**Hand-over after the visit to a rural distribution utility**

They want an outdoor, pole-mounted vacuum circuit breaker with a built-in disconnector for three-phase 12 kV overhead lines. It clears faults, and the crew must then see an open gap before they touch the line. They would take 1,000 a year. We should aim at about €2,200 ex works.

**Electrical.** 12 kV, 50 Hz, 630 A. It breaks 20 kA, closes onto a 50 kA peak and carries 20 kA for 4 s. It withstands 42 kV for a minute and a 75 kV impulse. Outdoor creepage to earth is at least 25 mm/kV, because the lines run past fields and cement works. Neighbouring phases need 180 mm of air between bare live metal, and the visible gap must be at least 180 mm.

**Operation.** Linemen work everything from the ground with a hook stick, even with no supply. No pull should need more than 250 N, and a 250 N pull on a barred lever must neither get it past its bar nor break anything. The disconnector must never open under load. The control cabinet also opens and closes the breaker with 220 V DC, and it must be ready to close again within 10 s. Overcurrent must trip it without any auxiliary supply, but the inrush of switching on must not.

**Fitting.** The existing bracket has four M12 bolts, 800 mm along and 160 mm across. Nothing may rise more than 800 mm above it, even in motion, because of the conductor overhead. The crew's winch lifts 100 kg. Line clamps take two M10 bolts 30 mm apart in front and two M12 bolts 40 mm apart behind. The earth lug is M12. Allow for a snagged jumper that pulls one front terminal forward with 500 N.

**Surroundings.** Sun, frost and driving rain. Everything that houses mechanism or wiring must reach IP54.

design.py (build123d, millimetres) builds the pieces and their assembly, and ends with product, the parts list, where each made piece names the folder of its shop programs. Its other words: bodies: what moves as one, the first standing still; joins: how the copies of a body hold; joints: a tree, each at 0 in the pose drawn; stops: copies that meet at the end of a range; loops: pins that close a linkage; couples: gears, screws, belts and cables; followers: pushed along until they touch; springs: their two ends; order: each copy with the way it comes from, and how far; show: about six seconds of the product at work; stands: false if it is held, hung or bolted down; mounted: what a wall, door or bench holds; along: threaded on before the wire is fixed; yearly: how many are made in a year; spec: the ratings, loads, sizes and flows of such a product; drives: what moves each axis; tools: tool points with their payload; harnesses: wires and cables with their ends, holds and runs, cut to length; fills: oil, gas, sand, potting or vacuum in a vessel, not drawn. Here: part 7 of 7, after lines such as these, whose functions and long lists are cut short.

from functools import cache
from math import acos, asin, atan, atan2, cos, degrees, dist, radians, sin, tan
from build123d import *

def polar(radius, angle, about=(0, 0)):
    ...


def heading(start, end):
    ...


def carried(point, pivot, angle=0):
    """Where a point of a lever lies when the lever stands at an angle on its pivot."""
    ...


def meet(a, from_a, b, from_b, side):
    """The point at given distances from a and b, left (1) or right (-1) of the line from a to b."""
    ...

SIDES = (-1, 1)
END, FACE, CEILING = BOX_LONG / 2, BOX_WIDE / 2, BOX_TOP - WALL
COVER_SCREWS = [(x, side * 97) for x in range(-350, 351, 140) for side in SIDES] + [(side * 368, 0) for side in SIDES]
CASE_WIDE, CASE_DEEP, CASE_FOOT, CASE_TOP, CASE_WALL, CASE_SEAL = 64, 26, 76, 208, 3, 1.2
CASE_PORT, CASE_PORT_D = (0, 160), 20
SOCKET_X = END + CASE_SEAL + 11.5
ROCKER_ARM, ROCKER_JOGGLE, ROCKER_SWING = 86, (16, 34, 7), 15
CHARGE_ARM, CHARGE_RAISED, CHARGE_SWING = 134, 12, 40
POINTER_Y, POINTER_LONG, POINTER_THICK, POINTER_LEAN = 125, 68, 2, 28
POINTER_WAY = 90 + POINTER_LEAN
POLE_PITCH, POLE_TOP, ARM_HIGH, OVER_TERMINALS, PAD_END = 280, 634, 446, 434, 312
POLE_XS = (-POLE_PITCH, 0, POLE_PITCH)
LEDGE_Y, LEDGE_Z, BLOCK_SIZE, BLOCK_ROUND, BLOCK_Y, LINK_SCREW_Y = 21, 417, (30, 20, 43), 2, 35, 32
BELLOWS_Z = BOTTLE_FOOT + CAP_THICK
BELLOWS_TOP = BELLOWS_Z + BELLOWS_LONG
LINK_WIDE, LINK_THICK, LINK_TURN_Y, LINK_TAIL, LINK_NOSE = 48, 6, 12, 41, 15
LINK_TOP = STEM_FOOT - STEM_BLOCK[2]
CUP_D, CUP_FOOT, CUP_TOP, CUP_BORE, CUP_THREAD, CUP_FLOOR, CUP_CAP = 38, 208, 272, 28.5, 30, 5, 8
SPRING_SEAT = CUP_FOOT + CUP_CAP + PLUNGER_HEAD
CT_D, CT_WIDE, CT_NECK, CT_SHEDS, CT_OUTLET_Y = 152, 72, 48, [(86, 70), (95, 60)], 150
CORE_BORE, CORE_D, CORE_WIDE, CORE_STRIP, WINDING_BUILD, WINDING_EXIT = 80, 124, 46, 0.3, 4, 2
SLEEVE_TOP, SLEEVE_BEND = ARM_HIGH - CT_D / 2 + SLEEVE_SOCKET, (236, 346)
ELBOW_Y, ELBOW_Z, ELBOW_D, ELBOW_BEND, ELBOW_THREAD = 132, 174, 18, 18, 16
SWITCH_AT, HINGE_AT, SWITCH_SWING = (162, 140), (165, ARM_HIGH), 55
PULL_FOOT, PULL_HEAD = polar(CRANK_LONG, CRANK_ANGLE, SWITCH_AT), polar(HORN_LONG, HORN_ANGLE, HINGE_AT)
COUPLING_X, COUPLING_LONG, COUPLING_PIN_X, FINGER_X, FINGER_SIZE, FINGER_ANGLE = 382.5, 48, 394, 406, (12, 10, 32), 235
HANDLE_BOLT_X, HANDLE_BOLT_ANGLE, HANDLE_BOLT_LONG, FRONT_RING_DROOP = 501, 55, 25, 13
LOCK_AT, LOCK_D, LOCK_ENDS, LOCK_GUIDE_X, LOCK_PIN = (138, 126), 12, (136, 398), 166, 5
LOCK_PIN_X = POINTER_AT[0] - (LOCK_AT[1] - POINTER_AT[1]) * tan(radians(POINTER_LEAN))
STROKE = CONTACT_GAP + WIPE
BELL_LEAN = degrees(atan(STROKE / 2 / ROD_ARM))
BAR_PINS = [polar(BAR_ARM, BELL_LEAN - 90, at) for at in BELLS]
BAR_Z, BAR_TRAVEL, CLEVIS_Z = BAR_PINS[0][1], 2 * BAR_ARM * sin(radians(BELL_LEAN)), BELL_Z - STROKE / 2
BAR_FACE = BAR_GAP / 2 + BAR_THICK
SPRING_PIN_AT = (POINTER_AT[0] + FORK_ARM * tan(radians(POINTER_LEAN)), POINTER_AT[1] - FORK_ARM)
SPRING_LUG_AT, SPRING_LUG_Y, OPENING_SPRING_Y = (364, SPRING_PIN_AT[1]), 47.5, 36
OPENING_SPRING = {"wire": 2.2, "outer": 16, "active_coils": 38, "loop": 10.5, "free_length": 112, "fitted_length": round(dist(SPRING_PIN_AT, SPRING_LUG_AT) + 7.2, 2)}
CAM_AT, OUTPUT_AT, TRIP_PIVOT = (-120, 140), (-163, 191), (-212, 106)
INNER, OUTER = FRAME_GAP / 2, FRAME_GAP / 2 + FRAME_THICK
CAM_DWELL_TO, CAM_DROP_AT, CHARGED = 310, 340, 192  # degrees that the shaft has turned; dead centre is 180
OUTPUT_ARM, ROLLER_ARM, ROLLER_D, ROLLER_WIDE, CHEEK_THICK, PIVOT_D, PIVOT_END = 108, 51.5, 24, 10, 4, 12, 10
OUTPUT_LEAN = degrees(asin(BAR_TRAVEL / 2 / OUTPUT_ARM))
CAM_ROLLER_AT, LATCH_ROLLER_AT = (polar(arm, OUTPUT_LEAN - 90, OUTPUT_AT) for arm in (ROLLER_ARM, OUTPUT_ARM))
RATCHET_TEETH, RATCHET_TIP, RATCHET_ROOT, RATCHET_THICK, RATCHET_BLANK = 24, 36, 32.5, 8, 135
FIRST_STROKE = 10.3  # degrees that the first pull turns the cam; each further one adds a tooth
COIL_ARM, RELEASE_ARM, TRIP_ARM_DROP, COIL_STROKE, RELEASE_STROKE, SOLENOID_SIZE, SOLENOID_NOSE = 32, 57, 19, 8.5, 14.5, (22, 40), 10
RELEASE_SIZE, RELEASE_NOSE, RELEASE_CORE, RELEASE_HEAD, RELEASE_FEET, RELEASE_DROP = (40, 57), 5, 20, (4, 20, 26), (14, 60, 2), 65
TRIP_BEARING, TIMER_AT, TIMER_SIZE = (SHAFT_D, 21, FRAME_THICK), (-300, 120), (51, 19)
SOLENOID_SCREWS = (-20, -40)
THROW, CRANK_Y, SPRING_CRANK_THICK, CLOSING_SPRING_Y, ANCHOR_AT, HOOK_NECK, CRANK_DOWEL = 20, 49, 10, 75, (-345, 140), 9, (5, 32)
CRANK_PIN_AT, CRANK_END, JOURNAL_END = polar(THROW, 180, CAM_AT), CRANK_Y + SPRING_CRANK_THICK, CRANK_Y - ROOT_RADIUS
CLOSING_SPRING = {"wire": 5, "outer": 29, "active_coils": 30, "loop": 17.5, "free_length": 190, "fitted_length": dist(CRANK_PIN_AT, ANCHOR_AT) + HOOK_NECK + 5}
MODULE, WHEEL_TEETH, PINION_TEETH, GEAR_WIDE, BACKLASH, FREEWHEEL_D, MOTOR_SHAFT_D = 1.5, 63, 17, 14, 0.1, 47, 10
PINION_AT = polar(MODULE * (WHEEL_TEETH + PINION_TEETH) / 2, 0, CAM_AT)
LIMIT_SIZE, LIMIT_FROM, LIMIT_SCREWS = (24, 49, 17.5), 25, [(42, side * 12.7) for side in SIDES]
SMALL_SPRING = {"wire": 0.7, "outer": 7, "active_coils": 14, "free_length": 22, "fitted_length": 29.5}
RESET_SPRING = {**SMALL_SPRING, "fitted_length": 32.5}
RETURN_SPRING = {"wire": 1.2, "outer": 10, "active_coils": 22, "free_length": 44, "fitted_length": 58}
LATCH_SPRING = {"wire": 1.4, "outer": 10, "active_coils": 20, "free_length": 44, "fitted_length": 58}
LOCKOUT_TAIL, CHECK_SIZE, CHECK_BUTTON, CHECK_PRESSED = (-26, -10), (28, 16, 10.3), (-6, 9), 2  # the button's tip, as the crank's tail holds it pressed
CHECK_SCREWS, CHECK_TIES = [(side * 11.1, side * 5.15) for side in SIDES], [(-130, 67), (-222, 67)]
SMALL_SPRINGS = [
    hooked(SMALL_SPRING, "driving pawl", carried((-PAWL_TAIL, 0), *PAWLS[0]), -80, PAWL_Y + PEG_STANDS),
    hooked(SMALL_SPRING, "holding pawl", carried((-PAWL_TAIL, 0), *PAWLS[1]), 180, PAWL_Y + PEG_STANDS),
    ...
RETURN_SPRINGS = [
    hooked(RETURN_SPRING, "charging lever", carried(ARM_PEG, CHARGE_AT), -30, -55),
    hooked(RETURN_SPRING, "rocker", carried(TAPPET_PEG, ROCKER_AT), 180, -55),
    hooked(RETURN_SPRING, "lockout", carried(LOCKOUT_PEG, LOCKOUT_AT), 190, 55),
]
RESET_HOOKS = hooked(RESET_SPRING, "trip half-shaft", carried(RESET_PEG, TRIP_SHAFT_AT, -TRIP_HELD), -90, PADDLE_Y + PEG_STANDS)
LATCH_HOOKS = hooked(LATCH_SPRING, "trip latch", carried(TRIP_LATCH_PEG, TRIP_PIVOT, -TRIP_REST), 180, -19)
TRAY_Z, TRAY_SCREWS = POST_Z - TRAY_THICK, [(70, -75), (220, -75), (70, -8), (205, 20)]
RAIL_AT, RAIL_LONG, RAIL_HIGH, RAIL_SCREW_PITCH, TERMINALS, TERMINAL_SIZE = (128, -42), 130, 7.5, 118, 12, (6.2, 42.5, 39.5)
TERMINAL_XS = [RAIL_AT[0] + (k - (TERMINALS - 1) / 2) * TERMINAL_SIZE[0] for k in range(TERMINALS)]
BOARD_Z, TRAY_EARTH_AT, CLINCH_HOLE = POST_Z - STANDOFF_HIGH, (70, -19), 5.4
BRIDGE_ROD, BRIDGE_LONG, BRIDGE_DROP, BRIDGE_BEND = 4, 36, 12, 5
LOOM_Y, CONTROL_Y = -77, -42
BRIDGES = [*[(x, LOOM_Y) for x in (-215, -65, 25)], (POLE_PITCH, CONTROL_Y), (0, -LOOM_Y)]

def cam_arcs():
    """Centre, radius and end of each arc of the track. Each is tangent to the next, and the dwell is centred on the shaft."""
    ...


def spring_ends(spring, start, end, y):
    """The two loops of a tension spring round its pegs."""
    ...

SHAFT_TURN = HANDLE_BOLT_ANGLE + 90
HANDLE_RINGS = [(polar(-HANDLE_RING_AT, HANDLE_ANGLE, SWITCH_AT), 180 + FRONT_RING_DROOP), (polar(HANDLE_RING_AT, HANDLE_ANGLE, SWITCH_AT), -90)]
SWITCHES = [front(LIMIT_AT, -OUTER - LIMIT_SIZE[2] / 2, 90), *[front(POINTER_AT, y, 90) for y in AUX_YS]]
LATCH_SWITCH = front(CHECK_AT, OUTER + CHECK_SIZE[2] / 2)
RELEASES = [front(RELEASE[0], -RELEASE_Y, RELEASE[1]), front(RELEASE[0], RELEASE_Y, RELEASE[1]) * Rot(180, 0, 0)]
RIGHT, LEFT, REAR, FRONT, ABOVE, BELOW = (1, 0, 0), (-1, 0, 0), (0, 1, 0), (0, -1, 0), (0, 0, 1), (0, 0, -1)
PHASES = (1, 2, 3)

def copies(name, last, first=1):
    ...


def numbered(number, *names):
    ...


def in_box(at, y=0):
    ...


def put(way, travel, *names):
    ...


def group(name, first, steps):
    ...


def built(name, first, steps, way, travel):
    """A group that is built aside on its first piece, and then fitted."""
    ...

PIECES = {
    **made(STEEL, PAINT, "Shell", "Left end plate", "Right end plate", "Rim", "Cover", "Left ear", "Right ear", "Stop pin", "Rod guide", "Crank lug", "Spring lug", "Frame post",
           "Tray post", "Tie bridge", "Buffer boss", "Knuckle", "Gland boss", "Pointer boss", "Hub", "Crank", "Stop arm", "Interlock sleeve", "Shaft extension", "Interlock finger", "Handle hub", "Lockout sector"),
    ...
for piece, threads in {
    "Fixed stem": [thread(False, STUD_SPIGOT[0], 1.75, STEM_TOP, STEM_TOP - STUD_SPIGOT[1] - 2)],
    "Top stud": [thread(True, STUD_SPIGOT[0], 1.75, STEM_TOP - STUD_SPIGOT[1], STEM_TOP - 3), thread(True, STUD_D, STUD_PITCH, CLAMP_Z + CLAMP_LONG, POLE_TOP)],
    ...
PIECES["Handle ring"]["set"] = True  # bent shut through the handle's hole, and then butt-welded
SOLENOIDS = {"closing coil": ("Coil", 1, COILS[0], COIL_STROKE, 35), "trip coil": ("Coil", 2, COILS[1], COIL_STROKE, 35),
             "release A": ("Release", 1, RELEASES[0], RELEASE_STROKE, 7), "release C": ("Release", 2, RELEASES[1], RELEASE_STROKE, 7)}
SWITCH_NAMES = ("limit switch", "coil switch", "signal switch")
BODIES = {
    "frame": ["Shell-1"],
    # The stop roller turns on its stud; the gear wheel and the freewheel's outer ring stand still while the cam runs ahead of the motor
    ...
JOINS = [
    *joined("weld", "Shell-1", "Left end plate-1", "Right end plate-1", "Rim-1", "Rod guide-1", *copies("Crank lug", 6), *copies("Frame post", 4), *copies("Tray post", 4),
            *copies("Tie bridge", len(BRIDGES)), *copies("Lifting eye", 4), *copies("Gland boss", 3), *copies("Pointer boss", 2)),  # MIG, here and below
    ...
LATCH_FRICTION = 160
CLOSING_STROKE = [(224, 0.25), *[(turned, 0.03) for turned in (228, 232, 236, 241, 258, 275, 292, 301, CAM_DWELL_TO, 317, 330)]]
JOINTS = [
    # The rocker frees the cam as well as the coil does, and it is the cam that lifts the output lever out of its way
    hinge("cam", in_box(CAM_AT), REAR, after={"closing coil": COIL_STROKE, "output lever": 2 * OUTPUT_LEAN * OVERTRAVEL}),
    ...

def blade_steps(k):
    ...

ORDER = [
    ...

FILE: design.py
    *built("interlock sleeve", "Interlock sleeve-1", [put((0, *polar(1, FINGER_ANGLE)), 20, "Interlock finger-1"), put(RIGHT, 30, "Shaft extension-1")], RIGHT, 60),
    put((0, *polar(-1, SHAFT_TURN)), 40, *copies("Hub pin", 6)),
    *built("handle", "Handle-1", [put(LEFT, 20, "Handle hub-1"), put(RIGHT, 20, "Closing tag-1", "Opening tag-1"), put(RIGHT, 20, *copies("Handle rivet", 4)),
                                  *[put((0, *polar(1, way)), 40, ring) for ring, (_, way) in zip(copies("Handle ring", 2), HANDLE_RINGS)]], RIGHT, 60),
    put((0, *polar(1, HANDLE_BOLT_ANGLE)), 30, "Handle bolt-1"),
    *[step for k in PHASES for step in blade_steps(k)],
    group("cover", "Cover-1", [put(BELOW, 20, "Drain plug-1"), put(ABOVE, 20, "Drain nut-1", "Cover gasket-1"), put(ABOVE, 20, *copies("Cover spacer", len(COVER_SCREWS)))]),
    put(BELOW, 60, "@cover"),
    *[put(BELOW, 60, *copies(name, len(COVER_SCREWS))) for name in ("Cover washer", "Cover screw")],
]

# Supplies and loads:
# - Main circuit, 12 kV 630 A: front terminal, side conductor, block, flexible link, stems and contacts, top stud, jaw, blades, hinge leaves, rear terminal.
#   A phase has 66 micro-ohms of copper, and about 115 with its joints and contacts. The air gaps are 210 between phases, 160 to earth, and over 200 at the open blades.
# - Protection, 5 A from each transformer (phases A and C): terminals 1, 2 and 11, 12, delay board, and that phase's release, which thyristors bridge until the delay is over. The common return is earthed on the tray.
# - Control, 220 V DC from the pole's control cabinet, fused there at 4 A, through pins 1 to 8 of the socket and terminals 3 to 10:
#   pins 1, 2: the motor (0.5 A), through the limit switch, which opens when the spring is charged, and the latch switch, which is open while the closing ring is held;
#   pin 3: the closing relay, which gives one pulse for each order, and only if the limit switch says charged, so that a standing order cannot pump the breaker;
#   pin 4: the trip coil. Each coil (1 A) returns to pin 5 through its side of the coil switch; pins 6 to 8: the signal switch.
# - Earth: the M12 bolt in the bare stainless pad on the welded box.
FINE, HEAVY = "0.75 mm2", "2.5 mm2"
ENTRY_Z, TIED_Z = TRAY_Z - RAIL_HIGH - 14, CEILING - BRIDGE_DROP - BRIDGE_ROD / 2


def on_terminals(first, last, way):
    at = ((TERMINAL_XS[first - 1] + TERMINAL_XS[last - 1]) / 2, RAIL_AT[1] + way[1] * TERMINAL_SIZE[1] / 2, ENTRY_Z)
    return {"on": f"Terminal block-{(first + last) // 2}", "by": "ferrule", "at": at, "out": way, "row": RIGHT, "pitch": TERMINAL_SIZE[0]}


def on_solenoid(name, way):
    kind, number, place, *_ = SOLENOIDS[name]
    return {"on": f"{kind}-{number}", "by": "lead", "at": (place * Pos(SOLENOID_SCREWS[1], 0, 0)).position + Vector(way) * SOLENOID_SIZE[0] / 2, "out": way, "row": RIGHT, "pitch": 4}


def on_release(number, at, way):
    return {"on": f"Release-{number}", "by": "lead", "at": (RELEASES[number - 1] * Pos(*at)).position, "out": way, "row": REAR, "pitch": 4}


def on_switch(number, way):
    return {"on": f"Switch-{number}", "by": "fork M4", "at": (SWITCHES[number - 1] * Pos(LIMIT_FROM + LIMIT_SIZE[0], 0, 0)).position, "out": way, "row": ABOVE,
            "pins": {pin: (SWITCHES[number - 1] * Pos(LIMIT_FROM + LIMIT_SIZE[0], across, 0)).position for pin, across in (("COM", -14), ("NC", 0), ("NO", 14))}}


def tied(number, bundle, aside=0):
    x, y = BRIDGES[number - 1]
    return {"tie": f"Tie bridge-{number}", "at": (x, y + aside, TIED_Z - bundle / 2), "along": RIGHT}


def transformer_leads(number, phase, x, terminal, holds, inside):
    """From the winding, down the sleeve and through the elbow."""
    sleeve = [(x, -CT_OUTLET_Y, SLEEVE_BEND[1]), (x, -(CT_OUTLET_Y + ELBOW_Y) / 2, sum(SLEEVE_BEND) / 2), (x, -ELBOW_Y, SLEEVE_BEND[0]),
              *[(x, *polar(ELBOW_BEND, angle, (ELBOW_BEND - ELBOW_Y, ELBOW_Z + ELBOW_BEND))) for angle in (180, 225, 270)], (x, 10 - FACE, ELBOW_Z)]
    return {"name": f"Transformer {phase}", "after": f"Lead sleeve-{number}", "holds": holds,
            "ends": {"winding": {"on": f"Transformer winding-{number}", "by": "lead", "at": (x, -CT_OUTLET_Y, ARM_HIGH - CORE_D / 2 - WINDING_BUILD), "out": BELOW, "row": RIGHT, "pitch": 4},
                     "rail": on_terminals(terminal, terminal + 1, FRONT)},
            "runs": [{"via": ["winding", *sleeve, *inside, "rail"], "dressed": True, "cover": "grey sleeve"}],
            "wires": [[f"{phase}1", "winding.1", "rail.1", f"{HEAVY} yellow", 5], ["N", "winding.2", "rail.2", f"{HEAVY} black", 5]]}


def board_feed(phase, terminal, ref):
    return {"name": f"Feed {phase}", "after": "End stop-2", "ends": {"rail": on_terminals(terminal, terminal + 1, REAR), "board": {"board": "Delay board-1", "ref": ref}},
            "runs": [["rail", 25, "board"]], "wires": [[f"{phase}1", "rail.1", "board.2", f"{HEAVY} yellow", 5], ["N", "rail.2", "board.1", f"{HEAVY} black", 5]]}


CONTROL_NETS = [("MOTOR+", "red", 0.5), ("MOTOR-", "blue", 0.5), ("CLOSE", "brown", 1), ("TRIP", "green", 1), ("COILS-", "black", 1), ("SIGNAL", "white", 0.1), ("OPEN", "grey", 0.1),
                ("CLOSED", "violet", 0.1)]
HARNESSES = [
    transformer_leads(1, "A", -POLE_PITCH, 1, {f"tie {n}": tied(n, 0, -7) for n in (1, 2, 3)}, [(-262, -72, 180), "tie 1", "tie 2", "tie 3", (80, -88, 178)]),
    transformer_leads(2, "C", POLE_PITCH, 11, {}, [(262, -72, 174), (190, -88, ENTRY_Z)]),
    board_feed("A", 1, "J1"), board_feed("C", 11, "J3"),
    {"name": "Control", "after": "Tray screw-1",
     "ends": {"socket": {"on": "Control socket-1", "by": "solder", "at": (SOCKET_X, 0, CASE_FOOT + 10), "out": ABOVE, "after": "Socket nut-1",  # soldered on the bench, in the open case
                         "pins": {str(pin): (*polar(4.5, 45 * pin, (SOCKET_X, 0)), CASE_FOOT + 10) for pin in range(1, 9)}},
              "rail": on_terminals(3, 10, REAR)},
     "holds": {"tie": tied(4, 8)},
     "runs": [{"via": ["socket", (SOCKET_X + 4, 0, 140), (END, *CASE_PORT), (360, 0, CASE_PORT[1]), (325, CONTROL_Y, 182), "tie", (235, -30, 170), (175, 5, 142), (128, 12, 150), "rail"],
               "dressed": True}],
     "wires": [[net, f"socket.{pin}", f"rail.{pin}", f"{FINE} {colour}", amps] for pin, (net, colour, amps) in enumerate(CONTROL_NETS, 1)]},
    {"name": "Mechanism", "after": "Opening spring-1",
     "ends": {"rail": on_terminals(3, 10, FRONT), "board": {"board": "Delay board-1", "ref": "J2"},
              "earth": {"on": "Tray earth screw-1", "by": "ring M4", "at": (*TRAY_EARTH_AT, TRAY_Z), "out": LEFT, "row": BELOW},
              "motor": {"on": "Motor case-1", "by": "lead", "at": (PINION_AT[0] + 116, OUTER + 24, PINION_AT[1] - 14), "out": RIGHT, "row": REAR, "pitch": 4},
              "limit": {**on_switch(1, FRONT), "after": "Limit screw-1"},  # the three switches are wired on the bench
              "signal": {**on_switch(3, FRONT), "after": "Switch-3"}, "coils": {**on_switch(2, ABOVE), "by": "solder", "row": RIGHT, "after": "Switch-2"},
              "relay": {"on": "Closing relay-1", "by": "lead", "at": in_box(carried((16, 0), TIMER_AT), -OUTER - TIMER_SIZE[1]), "out": FRONT, "row": ABOVE, "pitch": 4},
              "latch": {"on": "Latch switch-1", "by": "lead", "at": (LATCH_SWITCH * Pos(0, -CHECK_SIZE[1] / 2)).position, "out": BELOW, "row": RIGHT, "pitch": 4},
              "close": on_solenoid("closing coil", FRONT), "trip": on_solenoid("trip coil", FRONT),
              "A": on_release(1, (1.5 - RELEASE_NOSE - RELEASE_SIZE[1], -RELEASE_SIZE[0] / 2, 12), ABOVE), "C": on_release(2, (-RELEASE_NOSE - RELEASE_SIZE[1], -14, 14), RIGHT)},
     "holds": {"tie 2": tied(2, 10, 2), "tie 3": tied(3, 10, 2), "tie 5": tied(5, 6),
               **{f"plate {n}": {"tie": "Rear plate-1", "at": in_box(at, OUTER + 2.5), "along": RIGHT} for n, at in enumerate(CHECK_TIES, 1)},
               **{name: {"at": at, "along": way} for name, at, way in (
                   ("front", (70, -75, 150), RIGHT), ("middle", (56, -32, 155), REAR), ("rear", (45, 30, 152), REAR), ("back", (85, 55, 135), RIGHT), ("switches", (170, 30, 150), RIGHT),
                   ("cam", (-105, -82, 186), RIGHT), ("coil", (-160, -82, 150), ABOVE), ("left", (-222, -84, 120), RIGHT), ("low", (-80, 88, 98), ABOVE))}},
     "runs": [{"via": via, "dressed": True} for via in (
         ["rail", (120, -85, 152), "front"], ["front", "tie 3", "tie 2", "cam"], ["cam", "limit"], ["cam", "coil"], ["coil", "close"], ["coil", "A"],
         ["coil", (-180, -86, 120), "left"], ["left", (-244, -84, 104), "trip"], ["left", "relay"], ["front", "middle"], ["middle", "earth"], ["middle", (58, 10, 152), "rear"], ["rear", "board"],
         ["rear", "tie 5", (-60, 88, 178), "low"], ["low", (-105, 80, 74), "C"],
         ["low", (-84, 70, 70), (-108, 48, 67), "plate 1", (-155, 52, 60), (-195, 52, 60), "plate 2", (-255, 47, 75), (-260, 47, 110), "latch"],
         ["rear", "back"], ["back", "motor"], ["back", "switches"], ["switches", "signal"],
         ["switches", (203, 50, 180), "coils"])],
     "wires": [
         *[[net, f"rail.{pin}", to, f"{FINE} {colour}", amps] for pin, ((net, colour, amps), to) in enumerate(
             zip(CONTROL_NETS, ("limit.COM", "motor.2", "relay.1", "trip.1", "coils.COM", "signal.COM", "signal.NC", "signal.NO")), 1)],
         ["CHARGE", "limit.NO", "latch.1", f"{FINE} orange", 0.5], ["LATCHED", "latch.2", "motor.1", f"{FINE} red", 0.5],
         ["CHARGED", "limit.NC", "relay.3", f"{FINE} white", 1],
         ["COILS-", "relay.2", "coils.COM", f"{FINE} black", 0.1], ["PULSE", "relay.4", "close.1", f"{FINE} grey", 1],
         ["CLOSE-", "close.2", "coils.NC", f"{FINE} pink", 1], ["TRIP-", "trip.2", "coils.NO", f"{FINE} yellow", 1],
         *[[net, f"board.{pin}", to, f"1.5 mm2 {colour}", 5] for pin, (net, to, colour) in enumerate(
             (("C2", "C.1", "red"), ("N", "C.2", "black"), ("N>PE", "earth.1", "green-yellow"), ("N", "A.2", "black"), ("A2", "A.1", "yellow")), 1)]]},
]


def lifted(turned):
    """The output lever's angle with its roller on the cam's arcs."""
    for centre, radius, end in cam_arcs():
        at = carried(centre, CAM_AT, -turned)
        if dist(OUTPUT_AT, at) + radius + ROLLER_D / 2 > ROLLER_ARM:
            roller = meet(OUTPUT_AT, ROLLER_ARM, at, radius + ROLLER_D / 2, -1)
            if turned + heading(roller, at) <= end:
                return heading(OUTPUT_AT, CAM_ROLLER_AT) - heading(OUTPUT_AT, roller)


def beat(move, seconds, **more):
    return {"move": move, "seconds": seconds, **more}


def switching(start, close, trip):
    """One cycle: the motor charges the spring, close frees the cam, which lifts the output lever onto the trip latch and drops away, and trip frees the lever."""
    return [beat({"cam": start + CHARGED}, 0.5, steady=True), beat(close, 0.25),
            *[beat({"cam": start + turned, "output lever": lifted(turned)}, seconds, steady=True) for turned, seconds in CLOSING_STROKE],
            beat({"cam": start + 360, "output lever": 2 * OUTPUT_LEAN}, 0.07, steady=True), beat(dict.fromkeys(close, 0), 0.25),
            beat(trip, 0.3), beat({"output lever": 0}, 0.2), beat(dict.fromkeys(trip, 0), 0.2)]


def tension(copy, spring, body, *pegs):
    start, end = spring_ends(spring, *pegs)
    return {"copy": copy, "from": [body, start], "to": ["frame", end]}


product = {
    "name": "Outdoor 12 kV vacuum circuit breaker with disconnector",
    "yearly": 1000,
    "pieces": PIECES,
    "bodies": BODIES,
    "joins": JOINS,
    "joints": JOINTS,
    "stops": [
        {"joint": "disconnector", "at": 0, "between": ["Stop arm-2", "Stop pin-3"]}, {"joint": "disconnector", "at": SWITCH_SWING, "between": ["Stop arm-2", "Stop pin-4"]},
        *[{"joint": "rocker", "at": side * ROCKER_SWING, "between": ["Tappet stop-1", "Front plate-1"]} for side in SIDES],
        *[{"joint": "charging lever", "at": at, "between": ["Driving pawl pin-1", "Front plate-1"]} for at in (0, CHARGE_SWING)],
        {"joint": "output lever", "at": 0, "between": ["Buffer pad-1", "Rubber buffer-1"]}, {"joint": "closing latch", "at": 0, "between": ["Closing latch-1", "Latch stop-1"]},
        {"joint": "closing half-shaft", "at": 0, "between": ["Closing paddle-1", "Latch stop-2"]},
        *[{"joint": f"moving contact {k}", "at": 0, "between": numbered(k, "Cup cap", "Plunger")} for k in PHASES],
    ],
    "loops": [
        {"between": ["drive bars", "output lever"], "type": "slot", "at": in_box(LATCH_ROLLER_AT), "axis": REAR, "along": ABOVE},
        *[{"between": ["drive bars", f"bell crank {k}"], "at": in_box(BAR_PINS[k - 1]), "axis": REAR} for k in PHASES[1:]],
        *[{"between": [f"bell crank {k}", f"plunger {k}"], "type": "slot", "at": (x, 0, CLEVIS_Z), "axis": REAR, "along": in_box(polar(1, BELL_LEAN))} for k, x in zip(PHASES, POLE_XS)],
        {"between": ["pointer", "drive bars"], "type": "slot", "at": in_box(SPRING_PIN_AT, -BAR_FACE - 2), "axis": REAR, "along": in_box(polar(1, POINTER_WAY))},
        {"between": ["pointer", "interlock"], "type": "slot", "at": (LOCK_PIN_X, POINTER_Y + 1, LOCK_AT[1]), "axis": REAR, "along": in_box(polar(1, POINTER_WAY))},
        *[{"between": [f"pull rod {k}", f"blade {k}"], "at": (x, *PULL_HEAD), "axis": RIGHT} for k, x in zip(PHASES, POLE_XS)],
    ],
    # The motor drives the cam, one way only, through the freewheel
    "couples": [{"follows": "motor", "drive": "cam", "ratio": -WHEEL_TEETH / PINION_TEETH, "between": ["Pinion-1", "Gear wheel-1"]}],
    "followers": [
        *[{"joint": f"moving contact {k}", "between": numbered(k, "Moving contact", "Fixed contact"), "toward": -1} for k in PHASES],
        {"joint": "dashpot", "between": ["Dashpot rod-1", "Track roller-2"], "toward": 1},
        {"joint": "trip latch", "between": ["Trip latch-1", "Track roller-2"], "toward": 1},
        {"joint": "closing latch", "between": ["Closing latch-1", "Stop roller-1", "Latch stop-1"], "toward": -1},
        {"joint": "closing half-shaft", "between": ["Closing paddle-1", "Tappet pin-1", "Coil plunger-1"], "toward": -1},
        {"joint": "lockout", "between": numbered(1, "Lockout crank", "Lockout finger"), "toward": -1},
        {"joint": "closing interlock", "between": numbered(1, "Interlock strut", "Strut pin", "Lockout finger"), "toward": 1},
        {"joint": "latch switch", "between": numbered(1, "Latch switch button", "Lockout crank"), "toward": 1},
        {"joint": "trip paddle", "between": ["Trip paddle-1", "Tappet pin-2", "Coil plunger-2", "Release plunger-1"], "toward": -1},
        {"joint": "release paddle", "between": ["Release paddle-1", "Release plunger-2"], "toward": -1},
        {"joint": "trip half-shaft", "between": numbered(1, "Trip half-shaft", "Trip paddle", "Release paddle", "Trip latch"), "toward": -1},
        {"joint": "driving pawl", "between": ["Pawl-1", "Ratchet-1"], "toward": -1},
        {"joint": "holding pawl", "between": ["Pawl-2", "Ratchet-1"], "toward": -1},
        *[{"joint": name, "between": [plunger, cam], "toward": -1} for name, plunger, cam in zip(SWITCH_NAMES, copies("Switch plunger", 3), ("Limit cam-1", *copies("Switch cam", 2)))],
    ],
    "drives": [
        {"joint": "cam", "by": ["Motor case-1", "Motor shaft-1"], "rated": 21, "peak": 40, "speed": 24},
        *[{"joint": name, "by": numbered(n, kind, f"{kind} plunger"), "rated": newtons, "peak": newtons, "speed": 800} for name, (kind, n, _, _, newtons) in SOLENOIDS.items()],
    ],
    "springs": [
        tension("Closing spring-1", CLOSING_SPRING, "cam", CRANK_PIN_AT, ANCHOR_AT, CLOSING_SPRING_Y),
        *[tension(copy, OPENING_SPRING, "drive bars", SPRING_PIN_AT, SPRING_LUG_AT, side * OPENING_SPRING_Y) for copy, side in zip(copies("Opening spring", 2), SIDES)],
        *[tension(f"Small spring-{n}", SMALL_SPRING, *spring) for n, spring in enumerate(SMALL_SPRINGS, 1)],
        *[tension(f"Return spring-{n}", RETURN_SPRING, *spring) for n, spring in enumerate(RETURN_SPRINGS, 1)],
        tension("Latch spring-1", LATCH_SPRING, *LATCH_HOOKS), tension("Reset spring-1", RESET_SPRING, *RESET_HOOKS),
        *[spring for k, x in zip(PHASES, POLE_XS) for spring in (
            {"copy": f"Contact spring-{k}", "from": [f"plunger {k}", (x, 0, SPRING_SEAT)], "to": [f"moving contact {k}", (x, 0, CUP_TOP - CUP_FLOOR)]},
            # The bellows and the link are no working springs: they flex as the stem moves
            {"copy": f"Bellows-{k}", "from": ["frame", (x, 0, BELLOWS_Z)], "to": [f"moving contact {k}", (x, 0, BELLOWS_TOP)]},
            {"copy": f"Flexible link-{k}", "from": ["frame", (x, -LINK_SCREW_Y, LEDGE_Z)], "to": [f"moving contact {k}", (x, -LINK_NOSE, LINK_TOP)]})],
    ],
    "harnesses": HARNESSES,
    "order": ORDER,
    "show": [
        *[move for turned in (FIRST_STROKE, FIRST_STROKE + 360 / RATCHET_TEETH) for move in (beat({"charging lever": CHARGE_SWING, "cam": turned}, 0.25), beat({"charging lever": 0}, 0.15))],
        *switching(0, {"rocker": ROCKER_SWING}, {"rocker": -ROCKER_SWING}),
        *switching(360, {"closing coil": COIL_STROKE}, {"trip coil": COIL_STROKE, "release A": RELEASE_STROKE, "release C": RELEASE_STROKE}),
        beat({"disconnector": SWITCH_SWING}, 1.2), beat({"disconnector": 0}, 1),
    ],
    "fills": [{"in": f"Envelope-{2 * k - 1}", "of": "vacuum", "litres": 0.38} for k in PHASES],
    "stands": False,
    "mounted": ["Left end plate-1", "Right end plate-1"],
    "spec": {
        "volts": 12000, "amps": 630, "hz": 50, "ka": 20, "bil_kv": 75, "watts_lost": 143, "cooling": "AN", "ip": "IP54",
        "work": [{"drive": "output lever", "by": "spring", "out": "plunger 2", "travel": STROKE}, {"drive": "disconnector", "by": "arm", "out": "blade 2", "travel": 70},
                 *[{"drive": name, "by": "motor", "out": out, "travel": 14, "newtons": LATCH_FRICTION, "rated": SOLENOIDS[name][-1]}
                   for name, out in (("trip coil", "trip paddle"), ("release C", "release paddle"))]],
        "loads": [{"on": "Front terminal-2", "newtons": 500, "way": FRONT}, {"joint": "disconnector", "newtons": 250}],  # the line's pull, and a hook stick's
        "swap": {"pull": ABOVE, "grip": "Lifting eye-1", "release": "bolts", "live": False, "tools": True},  # it is slung from all four eyes
        "grams": 85000,
        "mates": [["Front terminal-2", "bar end 30"],  # the pad has that bar end's holes, but is 38 wide
                  ["Rear terminal-2", "bar end 40"], ["Earth bolt-1", "stud M12"], ["Terminal rail-1", "DIN rail"], ["Shell-1", "gland hole M16", (POLE_PITCH, -FACE, ELBOW_Z), FRONT]],
    },
}
